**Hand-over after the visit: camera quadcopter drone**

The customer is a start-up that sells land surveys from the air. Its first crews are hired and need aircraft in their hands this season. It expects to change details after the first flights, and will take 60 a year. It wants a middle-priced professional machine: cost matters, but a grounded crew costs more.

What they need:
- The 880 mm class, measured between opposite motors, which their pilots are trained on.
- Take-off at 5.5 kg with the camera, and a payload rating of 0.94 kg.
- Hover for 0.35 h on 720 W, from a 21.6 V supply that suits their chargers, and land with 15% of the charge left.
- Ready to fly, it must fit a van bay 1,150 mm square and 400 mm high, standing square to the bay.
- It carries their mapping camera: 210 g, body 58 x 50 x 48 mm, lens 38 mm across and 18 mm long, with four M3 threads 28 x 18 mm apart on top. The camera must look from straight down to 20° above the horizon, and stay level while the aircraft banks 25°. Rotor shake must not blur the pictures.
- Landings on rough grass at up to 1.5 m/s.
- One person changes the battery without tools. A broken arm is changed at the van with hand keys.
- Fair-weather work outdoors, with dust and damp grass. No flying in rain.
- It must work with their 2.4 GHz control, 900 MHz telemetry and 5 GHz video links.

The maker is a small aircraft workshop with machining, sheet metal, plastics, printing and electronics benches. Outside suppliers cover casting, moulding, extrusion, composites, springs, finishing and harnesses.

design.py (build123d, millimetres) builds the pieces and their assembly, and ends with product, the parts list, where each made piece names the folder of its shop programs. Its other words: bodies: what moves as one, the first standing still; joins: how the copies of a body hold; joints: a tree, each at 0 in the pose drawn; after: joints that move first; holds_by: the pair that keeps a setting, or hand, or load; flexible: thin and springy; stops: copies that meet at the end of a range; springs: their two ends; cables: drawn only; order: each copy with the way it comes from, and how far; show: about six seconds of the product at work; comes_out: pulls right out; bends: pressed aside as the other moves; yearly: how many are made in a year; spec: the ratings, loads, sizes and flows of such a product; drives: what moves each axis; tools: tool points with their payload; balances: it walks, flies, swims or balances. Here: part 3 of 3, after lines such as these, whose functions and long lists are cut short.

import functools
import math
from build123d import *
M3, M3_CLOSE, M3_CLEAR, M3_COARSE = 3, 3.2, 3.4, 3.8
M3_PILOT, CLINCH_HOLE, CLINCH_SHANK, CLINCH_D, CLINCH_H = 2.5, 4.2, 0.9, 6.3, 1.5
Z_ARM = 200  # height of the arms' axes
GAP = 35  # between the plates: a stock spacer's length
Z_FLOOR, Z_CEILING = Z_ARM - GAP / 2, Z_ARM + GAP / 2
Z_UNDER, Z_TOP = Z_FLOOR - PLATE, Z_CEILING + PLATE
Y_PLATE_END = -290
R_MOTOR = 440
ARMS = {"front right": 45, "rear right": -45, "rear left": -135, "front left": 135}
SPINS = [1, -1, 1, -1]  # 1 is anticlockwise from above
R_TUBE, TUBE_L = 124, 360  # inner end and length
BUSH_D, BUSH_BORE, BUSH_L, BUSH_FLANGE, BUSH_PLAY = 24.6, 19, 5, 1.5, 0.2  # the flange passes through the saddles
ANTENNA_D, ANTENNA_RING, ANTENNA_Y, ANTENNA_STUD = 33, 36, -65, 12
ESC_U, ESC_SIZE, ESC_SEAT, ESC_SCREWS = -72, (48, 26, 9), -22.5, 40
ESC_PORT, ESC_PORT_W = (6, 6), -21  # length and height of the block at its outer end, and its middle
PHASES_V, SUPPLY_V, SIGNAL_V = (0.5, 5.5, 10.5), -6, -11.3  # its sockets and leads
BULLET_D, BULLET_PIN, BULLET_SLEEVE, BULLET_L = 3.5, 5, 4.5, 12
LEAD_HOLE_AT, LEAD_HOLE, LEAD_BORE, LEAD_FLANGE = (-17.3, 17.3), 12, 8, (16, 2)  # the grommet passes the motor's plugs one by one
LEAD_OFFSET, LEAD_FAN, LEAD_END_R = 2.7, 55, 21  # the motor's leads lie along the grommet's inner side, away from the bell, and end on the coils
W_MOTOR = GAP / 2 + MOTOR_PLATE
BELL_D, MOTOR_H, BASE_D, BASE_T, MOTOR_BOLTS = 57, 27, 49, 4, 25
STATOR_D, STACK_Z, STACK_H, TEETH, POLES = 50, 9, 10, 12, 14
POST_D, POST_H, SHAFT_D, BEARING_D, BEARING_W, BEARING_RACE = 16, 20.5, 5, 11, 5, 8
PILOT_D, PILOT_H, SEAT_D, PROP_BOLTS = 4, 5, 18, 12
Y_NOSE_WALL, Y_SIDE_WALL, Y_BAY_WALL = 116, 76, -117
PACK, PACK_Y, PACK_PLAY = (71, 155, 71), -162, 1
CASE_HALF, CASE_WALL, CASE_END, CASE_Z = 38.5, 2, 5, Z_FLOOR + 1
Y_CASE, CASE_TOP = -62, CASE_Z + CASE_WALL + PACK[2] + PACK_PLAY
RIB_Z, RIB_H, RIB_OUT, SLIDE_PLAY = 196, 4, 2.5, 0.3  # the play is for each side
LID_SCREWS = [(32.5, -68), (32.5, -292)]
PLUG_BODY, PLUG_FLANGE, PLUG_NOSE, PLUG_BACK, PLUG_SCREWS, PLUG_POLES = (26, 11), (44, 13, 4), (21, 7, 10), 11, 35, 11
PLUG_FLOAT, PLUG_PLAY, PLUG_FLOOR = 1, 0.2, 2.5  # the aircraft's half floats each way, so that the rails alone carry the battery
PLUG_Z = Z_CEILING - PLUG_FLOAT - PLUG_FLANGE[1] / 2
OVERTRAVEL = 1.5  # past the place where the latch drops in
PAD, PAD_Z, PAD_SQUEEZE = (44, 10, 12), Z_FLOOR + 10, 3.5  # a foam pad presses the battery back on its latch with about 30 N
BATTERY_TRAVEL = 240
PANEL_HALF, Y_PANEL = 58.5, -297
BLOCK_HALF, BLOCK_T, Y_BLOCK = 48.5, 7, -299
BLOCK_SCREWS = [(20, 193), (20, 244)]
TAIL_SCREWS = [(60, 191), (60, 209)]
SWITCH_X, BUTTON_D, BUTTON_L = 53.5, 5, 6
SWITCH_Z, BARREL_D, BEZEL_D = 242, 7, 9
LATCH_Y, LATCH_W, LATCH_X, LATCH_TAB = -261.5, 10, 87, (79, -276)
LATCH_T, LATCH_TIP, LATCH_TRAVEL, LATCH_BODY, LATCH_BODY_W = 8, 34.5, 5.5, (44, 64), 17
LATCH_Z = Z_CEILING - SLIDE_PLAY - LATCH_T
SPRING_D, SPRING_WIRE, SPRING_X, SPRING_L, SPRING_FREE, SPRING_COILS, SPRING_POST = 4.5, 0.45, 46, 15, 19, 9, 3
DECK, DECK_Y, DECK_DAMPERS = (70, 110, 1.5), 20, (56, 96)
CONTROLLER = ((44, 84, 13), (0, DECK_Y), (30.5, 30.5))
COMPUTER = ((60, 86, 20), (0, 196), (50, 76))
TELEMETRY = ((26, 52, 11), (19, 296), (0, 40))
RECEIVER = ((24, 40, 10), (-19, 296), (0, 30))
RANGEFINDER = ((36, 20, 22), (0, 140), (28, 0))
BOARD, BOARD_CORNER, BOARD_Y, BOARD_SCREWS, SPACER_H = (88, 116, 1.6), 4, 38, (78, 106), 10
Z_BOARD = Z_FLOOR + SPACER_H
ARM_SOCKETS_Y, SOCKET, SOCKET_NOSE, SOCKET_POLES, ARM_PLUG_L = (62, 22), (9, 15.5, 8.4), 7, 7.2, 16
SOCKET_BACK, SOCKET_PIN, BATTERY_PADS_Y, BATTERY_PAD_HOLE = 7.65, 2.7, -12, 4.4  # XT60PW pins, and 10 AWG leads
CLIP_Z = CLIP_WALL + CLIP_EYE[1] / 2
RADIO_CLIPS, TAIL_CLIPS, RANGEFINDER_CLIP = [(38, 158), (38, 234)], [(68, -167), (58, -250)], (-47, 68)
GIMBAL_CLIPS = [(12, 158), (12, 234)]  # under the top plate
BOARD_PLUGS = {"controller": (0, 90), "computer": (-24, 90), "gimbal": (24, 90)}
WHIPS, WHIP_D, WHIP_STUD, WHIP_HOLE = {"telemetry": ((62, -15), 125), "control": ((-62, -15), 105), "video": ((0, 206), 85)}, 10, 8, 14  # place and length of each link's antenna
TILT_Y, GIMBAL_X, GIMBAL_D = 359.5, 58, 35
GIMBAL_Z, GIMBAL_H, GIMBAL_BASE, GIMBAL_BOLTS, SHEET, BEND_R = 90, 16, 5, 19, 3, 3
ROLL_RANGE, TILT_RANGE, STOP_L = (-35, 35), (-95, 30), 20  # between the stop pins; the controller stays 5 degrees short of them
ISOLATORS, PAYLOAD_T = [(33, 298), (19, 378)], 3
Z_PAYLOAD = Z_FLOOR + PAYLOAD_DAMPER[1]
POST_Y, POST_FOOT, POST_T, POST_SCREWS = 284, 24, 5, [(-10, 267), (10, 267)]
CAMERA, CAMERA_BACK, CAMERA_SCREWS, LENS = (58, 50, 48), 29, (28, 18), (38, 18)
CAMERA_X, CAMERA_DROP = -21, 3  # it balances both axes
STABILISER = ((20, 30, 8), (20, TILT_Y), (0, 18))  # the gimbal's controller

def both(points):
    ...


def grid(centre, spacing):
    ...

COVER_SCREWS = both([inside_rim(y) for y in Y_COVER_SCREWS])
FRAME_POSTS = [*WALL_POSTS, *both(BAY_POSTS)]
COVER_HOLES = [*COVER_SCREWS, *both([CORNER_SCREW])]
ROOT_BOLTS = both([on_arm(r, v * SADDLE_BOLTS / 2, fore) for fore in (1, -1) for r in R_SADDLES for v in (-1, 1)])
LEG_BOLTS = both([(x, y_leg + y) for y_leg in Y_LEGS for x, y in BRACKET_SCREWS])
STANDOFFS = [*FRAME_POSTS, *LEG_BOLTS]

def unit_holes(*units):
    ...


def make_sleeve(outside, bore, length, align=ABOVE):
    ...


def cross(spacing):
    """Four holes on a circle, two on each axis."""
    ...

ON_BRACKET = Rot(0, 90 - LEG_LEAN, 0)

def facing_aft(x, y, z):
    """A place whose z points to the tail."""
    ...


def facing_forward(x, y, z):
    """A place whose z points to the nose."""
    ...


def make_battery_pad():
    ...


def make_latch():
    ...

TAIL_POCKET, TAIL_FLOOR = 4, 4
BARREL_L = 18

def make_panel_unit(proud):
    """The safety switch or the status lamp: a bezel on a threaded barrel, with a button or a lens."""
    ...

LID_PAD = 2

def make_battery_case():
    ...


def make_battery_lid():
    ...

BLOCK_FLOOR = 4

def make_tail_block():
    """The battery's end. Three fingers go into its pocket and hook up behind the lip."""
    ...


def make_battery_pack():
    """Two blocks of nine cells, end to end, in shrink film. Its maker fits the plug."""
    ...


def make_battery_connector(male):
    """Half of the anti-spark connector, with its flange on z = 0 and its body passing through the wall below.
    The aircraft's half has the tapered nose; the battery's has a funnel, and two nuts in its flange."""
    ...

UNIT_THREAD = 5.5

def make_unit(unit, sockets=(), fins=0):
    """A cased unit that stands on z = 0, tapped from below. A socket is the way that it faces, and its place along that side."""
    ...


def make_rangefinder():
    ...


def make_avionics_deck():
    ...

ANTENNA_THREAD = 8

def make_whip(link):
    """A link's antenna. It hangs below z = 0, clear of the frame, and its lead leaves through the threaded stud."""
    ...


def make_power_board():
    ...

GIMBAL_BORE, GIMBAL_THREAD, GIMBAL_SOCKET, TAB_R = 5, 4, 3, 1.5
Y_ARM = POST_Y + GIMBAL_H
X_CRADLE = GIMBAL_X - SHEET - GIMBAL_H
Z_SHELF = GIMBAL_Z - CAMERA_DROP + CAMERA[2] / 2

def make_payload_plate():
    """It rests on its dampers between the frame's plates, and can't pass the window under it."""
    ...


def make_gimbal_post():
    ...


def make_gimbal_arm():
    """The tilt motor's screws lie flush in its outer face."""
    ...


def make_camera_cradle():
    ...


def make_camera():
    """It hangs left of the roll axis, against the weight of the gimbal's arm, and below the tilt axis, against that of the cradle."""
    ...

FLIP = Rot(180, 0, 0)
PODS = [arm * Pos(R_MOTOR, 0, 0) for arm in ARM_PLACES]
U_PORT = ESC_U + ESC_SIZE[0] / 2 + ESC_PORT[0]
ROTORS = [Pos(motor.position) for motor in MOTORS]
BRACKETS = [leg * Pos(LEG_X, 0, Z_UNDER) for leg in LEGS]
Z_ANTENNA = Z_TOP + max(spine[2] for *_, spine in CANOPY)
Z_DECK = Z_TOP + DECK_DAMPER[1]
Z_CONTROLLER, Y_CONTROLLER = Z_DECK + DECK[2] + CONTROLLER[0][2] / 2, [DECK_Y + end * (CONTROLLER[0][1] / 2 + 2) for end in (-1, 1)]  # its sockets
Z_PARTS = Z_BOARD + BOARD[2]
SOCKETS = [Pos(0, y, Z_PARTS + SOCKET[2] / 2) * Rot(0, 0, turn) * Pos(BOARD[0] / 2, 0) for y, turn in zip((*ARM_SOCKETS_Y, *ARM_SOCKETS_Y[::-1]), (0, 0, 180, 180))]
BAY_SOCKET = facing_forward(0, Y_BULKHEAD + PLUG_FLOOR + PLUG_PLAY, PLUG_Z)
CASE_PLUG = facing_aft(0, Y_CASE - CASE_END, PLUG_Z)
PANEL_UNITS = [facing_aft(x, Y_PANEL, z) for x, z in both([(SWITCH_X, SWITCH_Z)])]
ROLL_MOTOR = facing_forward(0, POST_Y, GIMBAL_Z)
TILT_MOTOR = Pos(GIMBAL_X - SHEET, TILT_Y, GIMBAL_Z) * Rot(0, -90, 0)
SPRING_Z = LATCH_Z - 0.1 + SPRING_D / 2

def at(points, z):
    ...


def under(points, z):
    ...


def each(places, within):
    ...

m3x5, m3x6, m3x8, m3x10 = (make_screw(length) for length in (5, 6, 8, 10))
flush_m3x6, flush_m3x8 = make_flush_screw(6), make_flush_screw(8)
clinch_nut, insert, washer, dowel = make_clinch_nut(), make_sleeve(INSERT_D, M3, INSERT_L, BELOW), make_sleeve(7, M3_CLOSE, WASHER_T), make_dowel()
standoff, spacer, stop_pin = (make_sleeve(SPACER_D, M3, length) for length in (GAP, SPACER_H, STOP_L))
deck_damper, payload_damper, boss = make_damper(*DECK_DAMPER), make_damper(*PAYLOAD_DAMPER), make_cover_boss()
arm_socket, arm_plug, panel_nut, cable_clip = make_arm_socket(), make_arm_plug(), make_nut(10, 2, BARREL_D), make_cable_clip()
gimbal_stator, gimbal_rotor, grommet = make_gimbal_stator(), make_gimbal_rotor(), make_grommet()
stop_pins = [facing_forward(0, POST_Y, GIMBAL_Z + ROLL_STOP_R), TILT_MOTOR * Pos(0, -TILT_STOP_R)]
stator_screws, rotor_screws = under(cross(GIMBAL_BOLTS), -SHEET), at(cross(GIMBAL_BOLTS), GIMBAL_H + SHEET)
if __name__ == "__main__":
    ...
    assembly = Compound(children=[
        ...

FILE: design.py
        *[facing_aft(x, Y_PLATE_END - TAIL_FLOOR, z) * m3x8 for x, z in both(TAIL_SCREWS)],  # Tail screw, nylon patch
        PANEL_UNITS[0] * make_panel_unit(BUTTON_L),  # Safety switch-1
        PANEL_UNITS[1] * make_panel_unit(1.5),  # Status lamp-1
        *[p * panel_nut for p in (*each(PANEL_UNITS, under([(0, 0)], Y_PANEL - Y_PLATE_END + TAIL_POCKET)), *at([place for place, _ in WHIPS.values()], Z_FLOOR))],  # Panel nut, thread lock
        Pos(0, LATCH_Y, LATCH_Z) * make_latch(),  # Latch-1
        Pos(SPRING_X, LATCH_Y, SPRING_Z) * Rot(0, 90, 0) * make_sleeve(SPRING_D, SPRING_D - 2 * SPRING_WIRE, SPRING_L),  # Latch spring-1
        BAY_SOCKET * make_battery_connector(True),  # Battery socket-1
        CASE_PLUG * make_battery_connector(False),  # Battery plug-1
        *[p * m3x6 for p in each([CASE_PLUG], under(grid((0, 0), (PLUG_SCREWS, 0)), -PLUG_FLOOR))],  # Connector screw, nylon patch
        facing_aft(0, Y_CASE - PAD_SQUEEZE + PAD[2], PAD_Z) * make_battery_pad(),  # Battery pad-1
        Pos(0, 0, 0) * make_battery_case(),  # Battery case-1
        Pos(0, PACK_Y, CASE_Z + CASE_WALL + PACK[2] / 2) * make_battery_pack(),  # Battery pack-1
        Pos(0, 0, CASE_TOP) * make_battery_lid(),  # Battery lid-1
        Pos(0, 0, 0) * make_tail_block(),  # Tail block-1
        *[p * insert for p in (*at(both(LID_SCREWS), CASE_TOP - LID_PAD), *(facing_aft(x, Y_BLOCK, z) for x, z in both(BLOCK_SCREWS)))],  # Case insert
        *[p * m3x6 for p in at(both(LID_SCREWS), CASE_TOP)],  # Lid screw, nylon patch
        *[facing_aft(x, Y_BLOCK - BLOCK_FLOOR, z) * m3x8 for x, z in both(BLOCK_SCREWS)],  # Block screw, nylon patch

        *[p * spacer for p in at(grid((0, BOARD_Y), BOARD_SCREWS), Z_FLOOR)],  # Board spacer
        Pos(0, BOARD_Y, Z_BOARD) * make_power_board(),  # Power board-1
        *[p * m3x6 for p in (*under(grid((0, BOARD_Y), BOARD_SCREWS), Z_UNDER), *at(grid((0, BOARD_Y), BOARD_SCREWS), Z_PARTS))],  # Board screw, thread lock
        *[p * arm_socket for p in SOCKETS],  # Arm socket
        *[p * arm_plug for p in SOCKETS],  # Arm plug
        *[p * deck_damper for p in at(grid((0, DECK_Y), DECK_DAMPERS), Z_TOP)],  # Deck damper
        Pos(0, DECK_Y, Z_DECK) * make_avionics_deck(),  # Avionics deck-1
        Pos(*CONTROLLER[1], Z_DECK + DECK[2]) * make_unit(CONTROLLER, [*((way, at) for way in (0, 180) for at in (-20, 20)), (0, -32), (180, 32), *((90, x) for x in (-15, -5, 5, 15)), *((-90, x) for x in (-12, 0, 12))]),  # Flight controller-1
        Pos(*COMPUTER[1], Z_TOP) * make_unit(COMPUTER, [(-90, -20), (-90, 5), (-90, 20), (90, 0)], 8),  # Companion computer-1
        Pos(*TELEMETRY[1], Z_TOP) * make_unit(TELEMETRY, [(-90, -5), (-90, 5)]),  # Telemetry radio-1
        Pos(*RECEIVER[1], Z_TOP) * make_unit(RECEIVER, [(-90, -5), (-90, 5)]),  # Control receiver-1
        Pos(*WHIPS["telemetry"][0], Z_UNDER) * make_whip("telemetry"),  # Telemetry antenna-1
        Pos(*WHIPS["control"][0], Z_UNDER) * make_whip("control"),  # Control antenna-1
        Pos(*WHIPS["video"][0], Z_UNDER) * make_whip("video"),  # Video antenna-1
        Pos(*RANGEFINDER[1], Z_UNDER) * Rot(0, 180, 0) * make_rangefinder(),  # Rangefinder-1
        *[p * m3x6 for p in (*under(unit_holes(CONTROLLER), Z_DECK), *under(unit_holes(COMPUTER, TELEMETRY, RECEIVER), Z_CEILING), *at(unit_holes(RANGEFINDER), Z_FLOOR))],  # Unit screw, nylon patch
        *[p * cable_clip for p in (*at([*both(RADIO_CLIPS + TAIL_CLIPS), RANGEFINDER_CLIP], Z_TOP), *under(GIMBAL_CLIPS, Z_CEILING))],  # Cable clip

        Pos(0, 0, Z_PAYLOAD) * make_payload_plate(),  # Payload plate-1
        *[p * payload_damper for p in at(both(ISOLATORS), Z_FLOOR)],  # Payload damper
        Plane((0, POST_Y, GIMBAL_Z), x_dir=(0, 0, 1), z_dir=(0, -1, 0)).location * make_gimbal_post(),  # Gimbal post-1
        *[p * m3x10 for p in under(POST_SCREWS, Z_PAYLOAD - POST_T)],  # Post screw, thread lock
        *[p * gimbal_stator for p in (ROLL_MOTOR, TILT_MOTOR)],  # Gimbal motor stator
        *[p * gimbal_rotor for p in (ROLL_MOTOR, TILT_MOTOR)],  # Gimbal motor rotor
        *[p * m3x8 for p in each([ROLL_MOTOR], under(cross(GIMBAL_BOLTS), -POST_T))],  # Roll motor screw, thread lock
        *[p * m3x6 for p in each([ROLL_MOTOR, TILT_MOTOR], rotor_screws)],  # Gimbal screw, thread lock
        *[p * flush_m3x6 for p in each([TILT_MOTOR], stator_screws)],  # Tilt motor screw, thread lock
        *[p * grommet for p in each([ROLL_MOTOR, TILT_MOTOR], at([(0, 0)], GIMBAL_H + SHEET))],  # Cable grommet
        *[p * stop_pin for p in stop_pins],  # Stop pin
        stop_pins[0] * Pos(0, 0, -POST_T) * FLIP * m3x10,  # Roll stop screw, thread lock-1
        stop_pins[1] * Pos(0, 0, -SHEET) * FLIP * flush_m3x8,  # Tilt stop screw, thread lock-1
        facing_forward(0, Y_ARM, GIMBAL_Z) * make_gimbal_arm(),  # Gimbal arm-1
        Plane((X_CRADLE, TILT_Y, GIMBAL_Z), x_dir=(0, 0, 1), z_dir=(-1, 0, 0)).location * make_camera_cradle(),  # Camera cradle-1
        Pos(CAMERA_X, TILT_Y, GIMBAL_Z - CAMERA_DROP) * make_camera(),  # Camera-1
        Pos(*STABILISER[1], Z_SHELF) * FLIP * make_unit(STABILISER, [(90, 0), (-90, 0)]),  # Gimbal controller-1
        *[p * m3x8 for p in at([*grid((CAMERA_X, TILT_Y), CAMERA_SCREWS), *unit_holes(STABILISER)], Z_SHELF + SHEET)],  # Cradle screw, nylon patch
    ])


# Product

UP, DOWN, FORE, AFT, RIGHT, LEFT = [0, 0, 1], [0, 0, -1], [0, 1, 0], [0, -1, 0], [1, 0, 0], [-1, 0, 0]
LOCK, PATCH = ", thread lock", ", nylon patch"
CARBON, NYLON, PAINT, ANODISED = "#202126 plastic", "#1c1d22 plastic", "#26272d paint", "black anodised"
MOTOR = "multirotor outrunner motor, stator 50 x 10, 450 KV, 6S, 30 A, 32 N thrust with a 16 inch propeller"
GIMBAL_MOTOR = "brushless gimbal motor 35 x 16, 12 V, with bearings, magnetic encoder, driver, two sockets, and a 12-way slip ring for supply, bus and video in its hollow shaft"
BATTERY = "smart lithium-ion battery pack 6S3P, 21.6 V, 15 Ah, 324 Wh, 70 A, 120 A peak, with 125 A fuse, thermistor, and protection board with cell balancing, gauge and data bus"
CONNECTOR = "anti-spark blade connector 150 A, keyed, with four data pins"


def made(name, material, finish):
    return {name: {"folder": name.lower().replace(" ", "_"), "material": material, "finish": finish}}


def bought(name, what, material, finish, grams, threads=()):
    return {name: {"bought": what, "material": material, "finish": finish, "grams": grams, **({"threads": list(threads)} if threads else {})}}


def standard(what, *names, finish="blackened steel"):
    return {name: {"bought": what, "finish": finish} for name in names}


def tapped(holes, z0, z1, d=M3, pitch=0.5, male=False):
    return [{"male": male, "d": d, "pitch": pitch, "from": [x, y, z0], "to": [x, y, z1]} for x, y in holes]


def unit_threads(unit):
    return tapped(grid((0, 0), unit[2]), 0, UNIT_THREAD)

def copies(name, first, count=1, step=1):
    return [f"{name}-{first + k * step}" for k in range(count)]


def share(name, k, count):
    """The copies that belong to the k-th arm, leg or cover."""
    return copies(name, k * count + 1, count)


def put(what, way=None, travel=40, **more):
    return {"put": [what] if isinstance(what, str) else what, **({"from": list(way), "travel": travel} if way else {}), **more}


def group(name, *steps):
    return {"group": name, "steps": list(steps)}


def way_of(place, way):
    return [round(v, 4) for v in (place * Pos(*way)).position - place.position]


def motor_parts(k, turning):
    if turning:
        return [*(f"Motor {part}-{k + 1}" for part in ("bell", "magnets", "shaft", "clip")), *share("Motor bearing inner ring", k, 2)]
    return [*(f"Motor {part}-{k + 1}" for part in ("base", "stator", "windings")), *share("Motor bearing outer ring", k, 2)]


def propeller(k):
    return f"Propeller {'anticlockwise' if SPINS[k] > 0 else 'clockwise'}-{k // 2 + 1}"


def arm_steps(k):
    n, out, inward, beside = k + 1, way_of(PODS[k], RIGHT), way_of(PODS[k], LEFT), way_of(PODS[k], FORE)
    return [group(f"motor mount {n}", put(f"Motor plate-{n}"), put(f"Glued nut-{n}", DOWN), put(f"Lead grommet-{n}", UP),
                  put([*motor_parts(k, False), *motor_parts(k, True)], UP), put(share("Motor screw" + LOCK, k, 4), DOWN), put(share("Saddle", k, 2), DOWN), put(share("Saddle screw" + LOCK, k, 2), UP)),
            group(f"collar {n}", put(f"Neck collar-{n}"), put(copies("Pod insert", 6 * k + 1, 2), UP), put(copies("Pod insert", 6 * k + 3, 2), DOWN)),
            group(f"pod floor {n}", put(f"Lower pod shell-{n}"), put(copies("Pod insert", 6 * k + 5, 2), UP), put(f"Speed controller-{n}", UP, 70), put(share("Controller screw" + LOCK, k, 2), DOWN),
                  put(share("Phase plug", k, 3), out, 10)),
            group(f"arm {n}", put(f"Arm tube-{n}"), put(f"Tube bush-{2 * k + 1}", inward), put(f"Tube bush-{2 * k + 2}", out), put(f"@collar {n}", out, 180), put(f"Collar dowel-{n}", beside, 15),
                  put(f"@motor mount {n}", out, 100), put(f"Locating screw{LOCK}-{n}", UP), put(share("Clamp bolt" + LOCK, k, 2), UP, 60),
                  put(f"@pod floor {n}", DOWN, 60), put(copies("Neck screw" + PATCH, 4 * k + 3, 2), DOWN),
                  put(f"Upper pod shell-{n}", UP, 70), put([*copies("Neck screw" + PATCH, 4 * k + 1, 2), *share("Tip screw" + PATCH, k, 2)], UP, 50))]


def leg_steps(k):
    n, out = k + 1, way_of(BRACKETS[k] * ON_BRACKET, UP)
    return [group(f"leg {n}", put(f"Leg-{n}"), put(f"Foot-{n}", way_of(BRACKETS[k] * ON_BRACKET, RIGHT)), put(f"Sole-{n}", DOWN)),
            put(f"@leg {n}", way_of(BRACKETS[k] * ON_BRACKET, RIGHT), 60), put(share("Leg washer", k, 4), out, 20), put(share("Leg screw" + LOCK, k, 4), out, 20)]


def wall_at(x, y):
    """The wall whose pillar stands under a cover's screw."""
    return "Nose wall-1" if y > Y_NOSE_WALL else "Battery bay-1" if y < Y_BAY_WALL else f"Side wall {'right' if x > 0 else 'left'}-1"


def wall_inserts(wall, first=1):
    return [f"Wall insert-{first + k}" for k, place in enumerate(COVER_HOLES) if wall_at(*place) == wall]


def wall_steps(wall):
    return [put(wall), put(wall_inserts(wall), UP), put(wall_inserts(wall, len(COVER_HOLES) + 1), DOWN)]


def cover_steps(k, cover, outside, travel):
    """The frame is the jig: the bosses are screwed to it before the cover is glued on, and the ears come last."""
    screws = share("Cover screw" + PATCH, k, len(COVER_HOLES))
    return [put(share("Cover boss", k, len(COVER_SCREWS)), outside), put(screws[:len(COVER_SCREWS)], outside), put(cover, outside, travel),
            put([f"Cover ear right-{k + 1}", f"Cover ear left-{k + 1}"], outside, 80), put(screws[len(COVER_SCREWS):], outside, 80)]


def rotor_steps(k):
    n = k + 1
    return [put(propeller(k), UP), put(f"Propeller cap-{n}", UP), put(share("Propeller screw" + LOCK, k, 2), UP),
            group(f"plug {n}", put(f"Cap plug-{n}"), put(f"Plug O-ring-{n}", UP, 10)), put(f"@plug {n}", UP)]


def cable(d, colour, *points, body="frame"):
    """Each point is a place and a heading, and may name the body that carries it."""
    return {"d": d, "finish": f"{colour} rubber", "through": [[p[2] if len(p) > 2 else body, [round(v, 2) for v in p[0]], list(p[1])] for p in points]}


def arm_cables(k):
    """Supply and signal from the body through the tube and back to the speed controller, and the three phases on to the motor.
    Their loops let the pod's floor down by 70 mm with all of them joined."""
    pod, fore, side = PODS[k], math.copysign(1, PODS[k].position.Y), math.copysign(1, PODS[k].position.X)
    on = lambda u, v, w, way: (tuple((pod * Pos(u, v, w)).position), way_of(pod, way))
    mouth, end, floor = R_TUBE - R_MOTOR - BUSH_FLANGE, R_TUBE + TUBE_L - R_MOTOR + BUSH_FLANGE, ESC_PORT_W
    along = lambda v, w, v_floor: [on(mouth, v, w, RIGHT), on(end, v, w, RIGHT), on(end + (w - floor) / 2, (v + v_floor) / 2, (w + floor) / 2, DOWN), on(end, v_floor, floor, LEFT), on(U_PORT, v_floor, floor, LEFT)]
    wires = []
    for colour, pole in (("red", 1), ("black", -1)):
        start = (SOCKETS[k] * Pos(ARM_PLUG_L, pole * SOCKET_POLES / 2, 0)).position
        aft = [((side * (80 - 2 * pole * side), -2, Z_ARM), AFT), ((side * (76 - 2 * pole * side), -58, Z_ARM + 3), AFT)] if fore < 0 else []
        wires.append(cable(3.4, colour, (tuple(start), [side, 0, 0]), *aft, *along(2 * pole, 4, SUPPLY_V + 1.8 * pole)))
    socket = (side * (CONTROLLER[0][0] / 2 + 2), DECK_Y + 20 * fore, Z_CONTROLLER)
    rise = (side * 72, 42 if fore > 0 else -36, Z_CEILING + 1)
    wires.append(cable(2, "white", (socket, [side, 0, 0]), (rise, [0.3 * side, 0.3 * fore, -1]), *along(-5, -2, SIGNAL_V)))
    for n, (colour, v_plug) in enumerate(zip(("yellow", "blue", "black"), PHASES_V)):
        hole = Vector(LEAD_HOLE_AT)
        lead = hole - hole.normalized().rotate(Axis.Z, LEAD_FAN * (1 - n)) * LEAD_OFFSET
        (u, v, _), coil = lead, lead.normalized() * LEAD_END_R
        turn, aside, back = 22 - 3 * n, 28 - 3 * n, -4 - 3 * n
        wires.append(cable(2.4, colour, on(U_PORT + BULLET_L, v_plug, floor, RIGHT), on(turn - 13, v_plug, floor, RIGHT), on(turn, (v_plug + aside) / 2 + 3, floor + 5, [0, 1, 0.6]), on(turn - 13, aside + 2, back, LEFT),
                           on(u + 9, v + 4, back, [-1, -0.45, 0]), on(u, v, back + 10, UP), on(u, v, W_MOTOR, UP), on(coil.X, coil.Y, W_MOTOR + STACK_Z - 2, [coil.X - u, coil.Y - v, STACK_Z / 2 - 1])))
    return wires


def battery_cables():
    y_pack, y_plug, y_socket = PACK_Y + PACK[1] / 2, Y_CASE - CASE_END - PLUG_BACK, BAY_SOCKET.position.Y + PLUG_BACK
    wires = [cable(2, "grey", ((0, y_pack, PLUG_Z), FORE), ((0, y_plug + 4, PLUG_Z), FORE), body="battery"),
             cable(2, "grey", ((0, y_socket - 4, PLUG_Z), FORE), ((0, -40, Z_CEILING), UP), ((0, -39, Z_DECK), UP), ((0, Y_CONTROLLER[0], Z_CONTROLLER), FORE))]
    for colour, x in (("red", -PLUG_POLES / 2), ("black", PLUG_POLES / 2)):
        wires += [cable(5.3, colour, ((x, y_pack, PLUG_Z), FORE), ((x, y_plug, PLUG_Z), FORE), body="battery"),
                  cable(5.3, colour, ((x, y_socket, PLUG_Z), FORE), ((x, BATTERY_PADS_Y - 18, Z_PARTS + 18), FORE), ((x, BATTERY_PADS_Y - 5.3, Z_PARTS + 12.7), [0, 1, -1]), ((x, BATTERY_PADS_Y, Z_PARTS), DOWN))]
    return wires


def on_board(plug):
    return (*BOARD_PLUGS[plug], Z_PARTS), UP


def socket_of(unit, x, end=-1):
    """A socket at the rear (-1) or the front (1) of a unit on the top plate."""
    return (unit[1][0] + x, unit[1][1] + end * (unit[0][1] / 2 + 2), Z_TOP + unit[0][2] / 2), FORE


def body_cables():
    z_fc, (tail, nose), y_barrel = Z_CONTROLLER, Y_CONTROLLER, Y_PANEL + BARREL_L
    clipped = lambda side, aside: [((side * (x + aside), y, Z_TOP + CLIP_Z), FORE) for x, y in RADIO_CLIPS]
    stud = lambda link: ((*WHIPS[link][0], Z_UNDER + WHIP_STUD), UP)
    wires = [cable(3, "grey", on_board("controller"), ((-3, BOARD_PLUGS["controller"][1], Z_TOP), UP), ((-5, nose, z_fc), AFT)),
             cable(3, "red", on_board("computer"), ((-22, 112, Z_TOP + 6), [0, 1, 0.5]), socket_of(COMPUTER, -20)),
             cable(2.5, "grey", ((5, nose, z_fc), FORE), socket_of(COMPUTER, 5)),
             cable(1.8, "brown", stud("video"), ((0, 196, Z_ARM), AFT), ((0, 150, Z_ARM + 4), AFT), ((12, 138, Z_TOP), UP), socket_of(COMPUTER, 20)),
             # The satellite antenna's loop lets the canopy up by 150 mm before it is unplugged
             cable(3, "black", ((12, tail, z_fc), AFT), ((28, -42, z_fc + 8), RIGHT), ((44, -22, z_fc + 14), FORE), ((44, 20, z_fc + 20), FORE), ((24, 40, z_fc + 25), LEFT), ((4, 20, z_fc + 28), AFT),
                   ((0, ANTENNA_Y + 14, z_fc + 29), AFT), ((0, ANTENNA_Y, Z_ANTENNA - ANTENNA_THREAD), UP)),
             cable(2, "grey", ((-12, tail, z_fc), AFT), ((-30, -44, z_fc), LEFT), ((-50, -16, Z_TOP + 8), FORE), ((*RANGEFINDER_CLIP, Z_TOP + CLIP_Z), FORE), ((-44, 108, Z_TOP), [0.2, 0.4, -1]),
                   ((-18, 112, Z_UNDER), [0.4, 0, -1]), ((0, RANGEFINDER[1][1] - RANGEFINDER[0][1] / 2 - 2, Z_UNDER - RANGEFINDER[0][2] / 2), FORE))]
    for side, unit, link in ((1, TELEMETRY, "telemetry"), (-1, RECEIVER, "control")):
        wires += [cable(2, "grey", ((side * 15, nose, z_fc), FORE), *clipped(side, -1.2), socket_of(unit, -5 * side)),
                  cable(1.8, "brown", stud(link), ((side * 62, -8, Z_TOP), [0, 0.5, 1]), ((side * 62, 30, Z_TOP + 5), FORE), ((side * 60, 90, Z_TOP + 5), FORE), *clipped(side, 1.2), socket_of(unit, 5 * side))]
        wires += [cable(1.4, colour, ((side * (CONTROLLER[0][0] / 2 + 2), DECK_Y - 32 - core, z_fc), [side, 0, 0]), ((side * (54 + core), -34, z_fc - 2), [0.4 * side, -1, 0]), ((side * (68 + core), -80, Z_TOP + 8), AFT),
                        *(((side * (x + core), y, Z_TOP + CLIP_Z), AFT) for x, y in TAIL_CLIPS), ((side * (SWITCH_X + core), y_barrel, SWITCH_Z), AFT)) for colour, core in (("red", 0.8), ("black", -0.8))]
    return wires


def gimbal_cables():
    """Two leads plug into the roll motor. The others run beyond the motors' slip rings, and none of them twists."""
    y_drop, reach, y_socket, x_socket = POST_Y - POST_FOOT - 8, GIMBAL_D / 2 + GIMBAL_SOCKET, POST_Y + GIMBAL_BASE / 2, GIMBAL_X - SHEET - GIMBAL_BASE / 2
    to_roll_motor = lambda side: [((side * 10, y_drop, Z_UNDER), DOWN), ((side * 10, y_drop, Z_UNDER - 34), DOWN), ((side * 25, y_drop + 18, GIMBAL_Z + 26), [side * 0.3, 1, -0.6]),
                                  ((side * (reach + 10), y_socket, GIMBAL_Z + 10), [0, 0.2, -1]), ((side * reach, y_socket, GIMBAL_Z), [-side, 0, 0])]
    x, end, z = STABILISER[1][0], STABILISER[0][1] / 2 + 2, Z_SHELF - STABILISER[0][2] / 2
    return [cable(2.5, "red", on_board("gimbal"), ((22, 108, Z_ARM + 8), FORE), *(((*clip, Z_CEILING - CLIP_Z), FORE) for clip in GIMBAL_CLIPS), *to_roll_motor(1)),
            cable(2.5, "black", socket_of(COMPUTER, 0, 1), ((-10, y_drop, Z_TOP), DOWN), *to_roll_motor(-1)),
            cable(2.5, "black", ((0, Y_ARM, GIMBAL_Z), FORE), ((10, Y_ARM + 13, GIMBAL_Z), RIGHT), ((38, Y_ARM + 13, GIMBAL_Z - 14), [1, 0, -1]), ((x_socket, Y_ARM + 32, GIMBAL_Z - reach - 9), FORE),
                  ((x_socket, TILT_Y - 9, GIMBAL_Z - reach - 9), FORE), ((x_socket, TILT_Y, GIMBAL_Z - reach), UP), body="gimbal arm"),
            cable(2.5, "black", ((X_CRADLE, TILT_Y, GIMBAL_Z), LEFT), ((x + 3, TILT_Y - end, GIMBAL_Z), AFT), ((x, TILT_Y - end - 9, (GIMBAL_Z + z) / 2), UP), ((x, TILT_Y - end, z), FORE), body="camera"),
            cable(2.5, "black", ((x, TILT_Y + end, z), FORE), ((x, TILT_Y + end + 10, z - 12), DOWN), ((x + 3, TILT_Y + 12, GIMBAL_Z - CAMERA_DROP - CAMERA[2] / 4), AFT),
                  ((CAMERA_X + CAMERA[0] / 2 + 2, TILT_Y, GIMBAL_Z - CAMERA_DROP - CAMERA[2] / 4), LEFT), body="camera")]


FOUR = range(4)
ROTOR_JOINTS = [f"{name} rotor" for name in ARMS]
UNDER_SCREWS, CLIPS = len(FRAME_POSTS) + len(ROOT_BOLTS), len(both(RADIO_CLIPS + TAIL_CLIPS)) + 1
WALLS = ["Nose wall-1", "Side wall right-1", "Side wall left-1", "Battery bay-1"]

product = {
    "name": "Camera quadcopter drone, 880 mm",
    "yearly": 60,
    "pieces": {
        **{name: piece for name in ("Bottom plate", "Top plate", "Motor plate", "Leg") for piece in made(name, "carbon fibre", CARBON).values()},
        **made("Payload plate", "aluminium 7075-T6", ANODISED),
        **made("Avionics deck", "phenolic laminate", CARBON),
        **{name: piece for name in ("Canopy", "Belly cover") for piece in made(name, "ABS", PAINT).values()},
        **{name: piece for name in ("Nose wall", "Side wall right", "Side wall left", "Battery bay", "Cover boss", "Cover ear right", "Cover ear left", "Neck collar", "Upper pod shell", "Lower pod shell", "Foot",
                                    "Tail frame", "Battery case", "Battery lid", "Tail block", "Antenna seat") for piece in made(name, "PA12", NYLON).values()},
        **{name: piece for name in ("Saddle", "Leg bracket", "Latch") for piece in made(name, "aluminium 6061-T6", ANODISED).values()},
        **{name: piece for name in ("Propeller cap", "Cap plug") for piece in made(name, "aluminium 6061-T6", "#34333a anodised").values()},
        **{name: piece for name in ("Gimbal post", "Gimbal arm", "Camera cradle") for piece in made(name, "aluminium 5052-H32", ANODISED).values()},
        **made("Tube bush", "ABS", NYLON),
        **made("Sole", "foam", "black rubber"),  # closed-cell polyurethane, 0.25 MPa at half its height
        **made("Battery pad", "foam", "black rubber"),  # soft closed-cell foam, 0.07 MPa at 30 per cent
        **made("Latch spring", "stainless steel 304", "stainless steel"),
        **made("Power board", "FR4", "green"),
        **bought("Arm tube", "carbon fibre tube 25 x 23 x 360, 3K twill, cut and drilled", "carbon fibre", "#3a3a3d plastic", 42),
        **bought("Motor base", MOTOR, "aluminium 7075", ANODISED, 22, tapped(cross(MOTOR_BOLTS), 0, BASE_T)),
        **bought("Motor stator", MOTOR, "silicon steel", "steel", 50),
        **bought("Motor windings", MOTOR, "copper", "copper", 28),
        **bought("Motor bell", MOTOR, "aluminium and steel", ANODISED, 46, tapped(cross(PROP_BOLTS), MOTOR_H, POST_H + 1)),
        **bought("Motor magnets", MOTOR, "neodymium", "nickel", 20),
        **bought("Motor shaft", MOTOR, "stainless steel", "steel", 4.5),
        **bought("Motor clip", MOTOR, "spring steel", "steel", 0.14),
        **bought("Motor bearing outer ring", MOTOR, "bearing steel", "steel", 1.3),
        **bought("Motor bearing inner ring", MOTOR, "bearing steel", "steel", 0.7),
        **bought("Propeller anticlockwise", "carbon propeller 16 x 5.4, two blades, disc hub, CCW", "carbon fibre", "#17171a plastic", 32),
        **bought("Propeller clockwise", "carbon propeller 16 x 5.4, two blades, disc hub, CW", "carbon fibre", "#17171a plastic", 32),
        **bought("Speed controller", "brushless speed controller 40 A, 6S, current-sensing with its limit set to 27 A, potted to IP55, with heat sink, supply and signal leads, and three 3.5 mm bullet sockets", "aluminium", ANODISED, 42, tapped(grid((0, 0), (ESC_SCREWS, 0)), 0, 5)),
        **bought("Phase plug", "bullet plug 3.5 mm, 40 A, sleeved", "brass", "black plastic", 0.7),
        **bought("Battery pack", BATTERY, "lithium-ion cells", "#27508c plastic", 1420),
        **bought("Battery plug", CONNECTOR + ", female half with two M3 nuts", "PA6", "#d9a514 plastic", 14, tapped(grid((0, 0), (PLUG_SCREWS, 0)), 0, PLUG_FLANGE[2])),
        **bought("Battery socket", CONNECTOR + ", floating male half", "PA6", "#d9a514 plastic", 14),
        **bought("Arm socket", "XT60PW board socket, 30 A, 60 A peak", "PA6", "#d9a514 plastic", 4),
        **bought("Arm plug", "XT60 cable plug, 30 A, 60 A peak", "PA6", "#d9a514 plastic", 4),
        **bought("Flight controller", "flight controller 5 V 2.5 W with IMU, barometer, eight PWM outputs, battery bus and safety switch port", "ABS", "#d4661c plastic", 38, unit_threads(CONTROLLER)),
        **bought("Companion computer", "companion computer 12 V 8 W with 5 GHz video link, coaxial socket and heat sink", "aluminium", "grey anodised", 105, unit_threads(COMPUTER)),
        **bought("Telemetry radio", "telemetry radio 900 MHz, 5 V 0.5 W, with coaxial socket", "ABS", "grey plastic", 22, unit_threads(TELEMETRY)),
        **bought("Control receiver", "control receiver 2.4 GHz, 5 V 0.3 W, with coaxial socket", "ABS", "grey plastic", 10, unit_threads(RECEIVER)),
        **{name: piece for link, band, grams in (("Telemetry", "900 MHz", 14), ("Control", "2.4 GHz", 12), ("Video", "5 GHz", 10))
           for name, piece in bought(f"{link} antenna", f"whip antenna {band} with M7 x 0.75 stud and coaxial lead", "TPU", "black plastic", grams, tapped([(0, 0)], 0, WHIP_STUD, BARREL_D, 0.75, True)).items()},
        **bought("Rangefinder", "ultrasonic rangefinder 5 V 0.1 W", "ABS", "black plastic", 14, unit_threads(RANGEFINDER)),
        **bought("Satellite antenna", "helical GNSS antenna with receiver and compass, 5 V 0.4 W, M12 x 1 stud and index peg", "ASA", "#2a2b30 plastic", 30, tapped([(0, 0)], 0, -ANTENNA_THREAD, ANTENNA_STUD, 1, True)),
        **bought("Antenna nut" + LOCK, "thin panel nut M12x1, hexagon 14, 2 thick, brass", "brass", "nickel", 1, tapped([(0, 0)], 0, 2, ANTENNA_STUD, 1)),
        **bought("Safety switch", "momentary push switch 7 mm, 30 V 1 A, IP65", "brass", "black plastic", 4, tapped([(0, 0)], 0, -BARREL_L, BARREL_D, 0.75, True)),
        **bought("Status lamp", "panel LED lamp 7 mm, 2 V 10 mA, red", "brass", "#5a1214 plastic", 3, tapped([(0, 0)], 0, -BARREL_L, BARREL_D, 0.75, True)),
        **bought("Panel nut" + LOCK, "thin panel nut M7x0.75, hexagon 10, 2 thick, brass", "brass", "nickel", 0.8, tapped([(0, 0)], 0, 2, BARREL_D, 0.75)),
        **bought("Deck damper", "hollow damper ball 13 x 11 for 6 mm holes, 30 Shore A, 0.4 N/mm", "silicone", "#3f8fb5 rubber", 0.7),
        **bought("Payload damper", "hollow damper ball 16 x 12 for 7 mm holes, 70 Shore A, 6 N/mm", "silicone", "#3f8fb5 rubber", 1.6),
        **bought("Glued nut", "flanged steel nut M3 for a 4.2 mm hole in carbon sheet, flange 6.3 x 1.5", "steel", "zinc steel", 0.33, tapped([(0, 0)], -CLINCH_SHANK, CLINCH_H)),
        **bought("Cable clip", "self-adhesive wire saddle 12 x 12, eye 6 x 5", "PA6", "white plastic", 0.4),
        **{name: piece for name, length in (("Standoff", GAP), ("Board spacer", SPACER_H), ("Stop pin", STOP_L))
           for piece in bought(name, f"aluminium round spacer M3 x {length}, threaded, outside 6", "aluminium", ANODISED, round(0.06 * length, 1), tapped([(0, 0)], 0, length)).values()},
        **bought("Gimbal motor stator", GIMBAL_MOTOR, "aluminium, steel and copper", ANODISED, 30, tapped(cross(GIMBAL_BOLTS), 0, GIMBAL_THREAD)),
        **bought("Gimbal motor rotor", GIMBAL_MOTOR, "aluminium and steel", ANODISED, 18, tapped(cross(GIMBAL_BOLTS), GIMBAL_H, GIMBAL_H - GIMBAL_THREAD)),
        **bought("Cable grommet", "push-in sleeve grommet for a 9 mm hole, bore 6", "rubber EPDM", "black rubber", 0.15),
        "Lead grommet": {"bought": "rubber grommet for a 12 mm hole, 12 x 8, 2 mm panel", "material": "rubber", "finish": "black rubber", "grams": 0.95, "flexible": True},
        **bought("Camera", "mapping camera 20 MP with lens, 12 V 4 W", "aluminium", "#2b2c31 paint", 210, tapped(grid((0, 0), CAMERA_SCREWS), CAMERA[2] / 2, CAMERA[2] / 2 - UNIT_THREAD)),
        **bought("Gimbal controller", "gimbal controller 12 V 0.5 W with IMU, motor bus and camera port", "ABS", "black plastic", 8, unit_threads(STABILISER)),
        **standard("ISO7380 M3x5", "Motor screw" + LOCK),
        **standard("ISO7380 M3x6", *(f"{name} screw{PATCH}" for name in ("Neck", "Connector", "Lid", "Unit")), *(f"{name} screw{LOCK}" for name in ("Controller", "Board", "Gimbal"))),
        **standard("ISO7380 M3x8", *(f"{name} screw{PATCH}" for name in ("Tip", "Tail", "Block", "Cradle")), *(f"{name} screw{LOCK}" for name in ("Frame", "Locating", "Roll motor"))),
        **standard("ISO7380 M3x10", *(f"{name} screw{LOCK}" for name in ("Propeller", "Post", "Roll stop"))),
        **standard("ISO10642 M3x6", "Tilt motor screw" + LOCK),
        **standard("ISO10642 M3x8", "Tilt stop screw" + LOCK),
        **standard("ISO4762 M3x8", "Saddle screw" + LOCK),
        **standard("ISO4762 M3x10", "Cover screw" + PATCH, "Leg screw" + LOCK),
        **standard("ISO4762 M3x12", "Bracket screw" + LOCK),
        **standard("ISO4762 M3x25", "Clamp bolt" + LOCK),  # tightened to 0.6 N m, with the motors' faces held level in a jig
        **standard("CLINCH M3", "Clinch nut", finish="zinc steel"),
        **standard("ISO2338 3x6", "Collar dowel", finish="stainless steel"),
        **standard("ISO7089 M3", "Leg washer"),
        **standard("INSERT M3x4", "Pod insert", "Wall insert", "Tail insert", "Case insert", finish="brass"),
        **standard("ORING 25x1", "Plug O-ring", finish="black rubber"),
    },
    "bodies": {
        "frame": ["Bottom plate-1"],
        **{ROTOR_JOINTS[k]: [*motor_parts(k, True), propeller(k), f"Propeller cap-{k + 1}", *share("Propeller screw" + LOCK, k, 2), f"Cap plug-{k + 1}", f"Plug O-ring-{k + 1}"] for k in FOUR},
        "gimbal arm": ["Gimbal motor rotor-1", "Gimbal arm-1", "Gimbal motor stator-2", *copies("Gimbal screw" + LOCK, 1, 4), *copies("Tilt motor screw" + LOCK, 1, 4), "Cable grommet-1", "Stop pin-2", f"Tilt stop screw{LOCK}-1"],
        "camera": ["Gimbal motor rotor-2", "Camera cradle-1", "Camera-1", "Gimbal controller-1", *copies("Gimbal screw" + LOCK, 5, 4), *copies("Cradle screw" + PATCH, 1, 6), "Cable grommet-2"],
        "latch": ["Latch-1"],
        "battery": ["Battery case-1", "Battery pack-1", "Battery lid-1", "Tail block-1", "Battery plug-1", *copies("Connector screw" + PATCH, 1, 2),
                    *copies("Case insert", 1, 8), *copies("Lid screw" + PATCH, 1, 4), *copies("Block screw" + PATCH, 1, 4)],
    },
    "joins": [
        *([fitting, f"Arm tube-{k + 1}", "glue"] for k in FOUR for fitting in (*share("Tube bush", k, 2), f"Neck collar-{k + 1}")),
        *([f"Collar dowel-{k + 1}", f"Neck collar-{k + 1}", "glue"] for k in FOUR),
        *([saddle_copy, f"Arm tube-{k + 1}", "clamp"] for k in FOUR for saddle_copy in (*share("Saddle", k, 2), *share("Saddle", k + 4, 2))),
        *([f"Glued nut-{k + 1}", plate, "glue"] for k, plate in enumerate((*copies("Motor plate", 1, 4), *["Top plate-1"] * 4))),
        *([nut_copy, "Payload plate-1", "press"] for nut_copy in copies("Clinch nut", 1, 2)),
        ["Battery pad-1", "Battery bay-1", "glue"],
        *([fitting, cover, "glue"] for k, cover in enumerate(("Canopy-1", "Belly cover-1")) for fitting in (*share("Cover boss", k, 8), f"Cover ear right-{k + 1}", f"Cover ear left-{k + 1}")),
        *([f"{part}-{k + 1}", f"Foot-{k + 1}", "glue"] for k in FOUR for part in ("Leg", "Sole")),
        *([clip_copy, "Top plate-1", "glue"] for clip_copy in copies("Cable clip", 1, CLIPS + len(GIMBAL_CLIPS))),
        ["Battery pack-1", "Battery case-1", "glue"],  # bedded in silicone; pack and case are changed as one
        *([f"Arm socket-{k + 1}", "Power board-1", "solder"] for k in FOUR),
        # The inserts are knurled and melted in
        *([insert_copy, f"{'Neck collar' if n < 4 else 'Lower pod shell'}-{k + 1}", "press"] for k in FOUR for n, insert_copy in enumerate(share("Pod insert", k, 6))),
        *([insert_copy, wall, "press"] for wall in WALLS for first in (1, len(COVER_HOLES) + 1) for insert_copy in wall_inserts(wall, first)),
        *([insert_copy, "Battery bay-1", "press"] for insert_copy in copies("Tail insert", 1, 4)),
        *([insert_copy, "Battery case-1", "press"] for insert_copy in copies("Case insert", 1, 8)),
        # These come apart by hand: an O-ring squeezed by a fifth, plugs held by their sprung contacts, and rubber grommets
        *([f"Plug O-ring-{k + 1}", f"{part}-{k + 1}", "press"] for k in FOUR for part in ("Cap plug", "Propeller cap")),
        *([f"Arm plug-{k + 1}", f"Arm socket-{k + 1}", "press"] for k in FOUR),
        *([plug_copy, f"Speed controller-{k + 1}", "press"] for k in FOUR for plug_copy in share("Phase plug", k, 3)),
        ["Cable grommet-1", "Gimbal arm-1", "press"], ["Cable grommet-2", "Camera cradle-1", "press"],
        *([f"{name} damper-{k + 1}", plate, "snap"] for name, plates in (("Deck", ("Top plate-1", "Avionics deck-1")), ("Payload", ("Bottom plate-1", "Payload plate-1"))) for k in FOUR for plate in plates),
    ],
    "joints": [
        *({"name": name, "type": "hinge", "on": "frame", "moves": name, "at": list(rotor.position), "axis": UP} for name, rotor in zip(ROTOR_JOINTS, ROTORS)),
        {"name": "camera roll", "type": "hinge", "on": "frame", "moves": "gimbal arm", "at": [0, POST_Y + GIMBAL_H / 2, GIMBAL_Z], "axis": FORE, "range": list(ROLL_RANGE)},
        {"name": "camera tilt", "type": "hinge", "on": "gimbal arm", "moves": "camera", "at": [X_CRADLE + GIMBAL_H / 2, TILT_Y, GIMBAL_Z], "axis": RIGHT, "range": list(TILT_RANGE)},
        {"name": "latch", "type": "slide", "on": "frame", "moves": "latch", "at": [SPRING_X, LATCH_Y, LATCH_Z + LATCH_T / 2], "axis": RIGHT, "range": [0, LATCH_TRAVEL]},
        {"name": "battery", "type": "slide", "on": "frame", "moves": "battery", "at": [0, PACK_Y, RIB_Z], "axis": AFT, "range": [-OVERTRAVEL, BATTERY_TRAVEL], "after": {"latch": LATCH_TRAVEL}, "comes_out": True, "holds_by": ["Latch-1", "Battery case-1"]},
    ],
    "stops": [{"joint": "latch", "at": 0, "between": ["Latch-1", "Battery bay-1"]}, {"joint": "latch", "at": LATCH_TRAVEL, "between": ["Latch-1", "Battery bay-1"]},
              {"joint": "battery", "at": -OVERTRAVEL, "between": ["Battery case-1", "Battery bay-1"]},
              *({"joint": "camera roll", "at": angle, "between": ["Gimbal arm-1", "Stop pin-1"]} for angle in ROLL_RANGE),
              *({"joint": "camera tilt", "at": angle, "between": ["Camera cradle-1", "Stop pin-2"]} for angle in TILT_RANGE)],
    "bends": [["Battery pad-1", "Battery case-1"]],
    "springs": [{"copy": "Latch spring-1", "from": ["latch", [SPRING_X, LATCH_Y, SPRING_Z]], "to": ["frame", [SPRING_X + SPRING_L, LATCH_Y, SPRING_Z]]}],
    "drives": [
        *({"joint": name, "by": [f"Motor stator-{k + 1}", f"Motor magnets-{k + 1}"], "rated": 0.4, "peak": 0.55, "speed": 7000 * 6, "brake": False} for k, name in enumerate(ROTOR_JOINTS)),
        *({"joint": name, "by": [f"Gimbal motor stator-{k + 1}", f"Gimbal motor rotor-{k + 1}"], "rated": 0.06, "peak": 0.12, "speed": 180, "brake": False} for k, name in enumerate(("camera roll", "camera tilt"))),
    ],
    "tools": [{"on": "Payload plate-1", "at": [0, POST_SCREWS[0][1], Z_PAYLOAD], "payload_kg": 0.94}],  # the gimbal and camera as drawn take about half of this rating
    "balances": True,
    # Battery rail, 21.6 V (25.2 full), 110 A peak: pack with its 125 A fuse, 150 A anti-spark connector, two 10 AWG leads, shunts on the power board; a 4 A fuse there feeds both converters.
    #   The pack balances its own cells and is charged through its plug; the data pins give each cell's volts, the charge and the temperature to the charger and the flight controller.
    # Motor rail, 4 x 27 A peak: for each arm a 40 A fuse on the board, an XT60 socket and two 14 AWG wires to its 40 A speed controller; three phase leads with bullet plugs to the motor.
    # 5 V rail, 2 A: converter on the board to the flight controller, which feeds satellite antenna, telemetry radio, receiver and rangefinder by their cables,
    #   reads volts and current from the board, sounds its buzzer, and sends a signal pair to each speed controller. A coaxial lead joins each link to its antenna under the belly.
    #   It starts with those signals off, whenever a battery goes in. The safety switch, held for a second, turns them on or off on the ground, and the status lamp shows which;
    #   in flight the switch is not read, and the pilot's kill switch stops the motors.
    # 12 V rail, 2 A: converter on the board to the companion computer and to the gimbal. Supply, commands and video pass the slip rings of both motors to the gimbal's controller and on to the camera;
    #   the controller's IMU sits on the cradle, and it commands the motors' own drivers over their bus.
    "cables": [*(wire for k in FOUR for wire in arm_cables(k)), *battery_cables(), *body_cables(), *gimbal_cables()],
    # Each cable is laid and plugged in before the tube, shell, plate or cover that closes its way
    "order": [
        put("Bottom plate-1"),
        put([*copies("Standoff", 1, len(STANDOFFS)), *copies("Saddle", 9, 8)], UP), put(copies("Frame screw" + LOCK, 1, UNDER_SCREWS), DOWN),
        put(copies("Leg bracket", 1, 4), DOWN), put(copies("Bracket screw" + LOCK, 1, len(LEG_BOLTS)), DOWN, 15), *(step for k in FOUR for step in leg_steps(k)),
        put(copies("Payload damper", 1, 4), UP), group("payload", put("Payload plate-1"), put(copies("Clinch nut", 1, 2), UP)), put("@payload", UP),
        put("Rangefinder-1", DOWN), put(copies("Unit screw" + PATCH, 13, 2), UP),
        put([f"{link.title()} antenna-1" for link in WHIPS], DOWN, 20), put(copies("Panel nut" + LOCK, 3, 3), UP),
        *(step for wall in WALLS[:3] for step in (group(wall[:-2].lower(), *wall_steps(wall)), put("@" + wall[:-2].lower(), UP, 50))),
        group("bay", *wall_steps("Battery bay-1"), put(copies("Tail insert", 1, 4), AFT), put("Battery pad-1", AFT, 20)), put("@bay", UP, 50), put("Latch spring-1", UP), put("Latch-1", UP),
        # The socket's leads are soldered to the board on the bench, and the two are lowered in together
        group("board", put("Power board-1"), put(copies("Arm socket", 1, 4), UP), put(copies("Board spacer", 1, 4), DOWN), put(copies("Board screw" + LOCK, 5, 4), UP)),
        put(["@board", "Battery socket-1"], UP, 50), put(copies("Board screw" + LOCK, 1, 4), DOWN),
        group("deck", put("Avionics deck-1"), put("Flight controller-1", UP), put(copies("Unit screw" + PATCH, 1, 4), DOWN)),
        group("top", put("Top plate-1"), put(copies("Glued nut", 5, 4), DOWN), put(copies("Cable clip", 1, CLIPS), UP), put(copies("Cable clip", CLIPS + 1, len(GIMBAL_CLIPS)), DOWN),
              put(copies("Deck damper", 1, 4), UP), put("@deck", UP), put(["Companion computer-1", "Telemetry radio-1", "Control receiver-1"], UP), put(copies("Unit screw" + PATCH, 5, 8), DOWN)),
        put("@top", UP, 70), put([*copies("Frame screw" + LOCK, UNDER_SCREWS + 1, len(STANDOFFS)), *copies("Saddle screw" + LOCK, 9, 8)], UP),
        # An arm slides in, and out again for repair: its two clamp bolts and its locating screw lie outside the covers, and its plug under the top plate's side window
        *(step for k in FOUR for step in (*arm_steps(k), put(f"@arm {k + 1}", way_of(PODS[k], RIGHT), 100))),
        put(copies("Locating screw" + LOCK, 5, 4), UP), put(copies("Clamp bolt" + LOCK, 9, 8), UP),
        *(put(f"Arm plug-{k + 1}", path=[[math.copysign(22, socket.position.X), 0, 0], [0, ARM_SOCKETS_Y[1] + 2 - socket.position.Y, 0], [0, 0, 60]]) for k, socket in enumerate(SOCKETS)),
        *cover_steps(1, "Belly cover-1", DOWN, 200),
        group("tail", put("Tail frame-1"), put(["Safety switch-1", "Status lamp-1"], AFT), put(copies("Panel nut" + LOCK, 1, 2), FORE)), put("@tail", AFT), put(copies("Tail screw" + PATCH, 1, 4), AFT),
        group("tilt", put(["Gimbal motor stator-2", "Gimbal motor rotor-2"]), put("Camera cradle-1", LEFT, 60), put([*copies("Gimbal screw" + LOCK, 5, 4), "Cable grommet-2"], LEFT, 90),
              put(["Camera-1", "Gimbal controller-1"], DOWN, 60), put(copies("Cradle screw" + PATCH, 1, 6), UP)),
        group("gimbal", put("Gimbal post-1"), put(["Gimbal motor stator-1", "Gimbal motor rotor-1", "Stop pin-1"], FORE), put([*copies("Roll motor screw" + LOCK, 1, 4), f"Roll stop screw{LOCK}-1"], AFT),
              put("Gimbal arm-1", FORE), put([*copies("Gimbal screw" + LOCK, 1, 4), "Cable grommet-1"], FORE, 90), put("Stop pin-2", DOWN),
              put("@tilt", FORE, 80), put([*copies("Tilt motor screw" + LOCK, 1, 4), f"Tilt stop screw{LOCK}-1"], RIGHT)),
        put("@gimbal", DOWN, 60), put(copies("Post screw" + LOCK, 1, 2), DOWN, 100),  # with its two plugs, all that holds the gimbal
        group("canopy", put("Canopy-1"), put("Satellite antenna-1", UP), put("Antenna seat-1", DOWN, 80), put(f"Antenna nut{LOCK}-1", DOWN, 80)),
        *cover_steps(0, "@canopy", UP, 80),
        *(step for k in FOUR for step in rotor_steps(k)),
        group("battery", put("Battery case-1"), put(copies("Case insert", 1, 4), UP), put(copies("Case insert", 5, 4), AFT),
              # The pack comes with the plug on its leads; they go down behind the front wall, and then forward
              put(["Battery pack-1", "Battery plug-1"], path=[[0, -CASE_END - 1, 0], [0, 0, 80]]), put(copies("Connector screw" + PATCH, 1, 2), FORE), put("Battery lid-1", UP), put(copies("Lid screw" + PATCH, 1, 4), UP),
              put("Tail block-1", AFT), put(copies("Block screw" + PATCH, 1, 4), AFT)),
        put("@battery", AFT, BATTERY_TRAVEL + 10, aside={"Latch-1": [LATCH_TRAVEL, 0, 0]}),
    ],
    "show": [
        {"move": {name: 360 * spin for name, spin in zip(ROTOR_JOINTS, SPINS)}, "seconds": 1},
        {"move": {**{name: 1800 * spin for name, spin in zip(ROTOR_JOINTS, SPINS)}, "camera tilt": -85}, "seconds": 1.5, "steady": True},
        {"move": {**{name: 3240 * spin for name, spin in zip(ROTOR_JOINTS, SPINS)}, "camera tilt": -40, "camera roll": 22}, "seconds": 1.5, "steady": True},
        {"move": {**{name: 4320 * spin for name, spin in zip(ROTOR_JOINTS, SPINS)}, "camera roll": -22}, "seconds": 1.1, "steady": True},
        {"move": {**{name: 5040 * spin for name, spin in zip(ROTOR_JOINTS, SPINS)}, "camera tilt": 0, "camera roll": 0}, "seconds": 1},
    ],
    # It is a fair-weather aircraft: the body is ventilated, with the board varnished and the speed controllers potted.
    # Each load is a rotor's thrust at the drive's peak torque, where the speed controller holds the motor to 27 A of its 30.
    # That is 7070 rpm: 15.7 V of back EMF, and 4.8 V lost in pack, leads, controller and winding, so it is there down to 20.5 V at rest, and 26 N at 20 V.
    "spec": {"grams": 5500, "volts": 21.6, "watts": 720, "run_hours": 0.35, "use": "outdoor", "rpm": 5000,
             "loads": [{"on": f"Motor base-{k + 1}", "newtons": 27, "way": UP} for k in FOUR]},
}
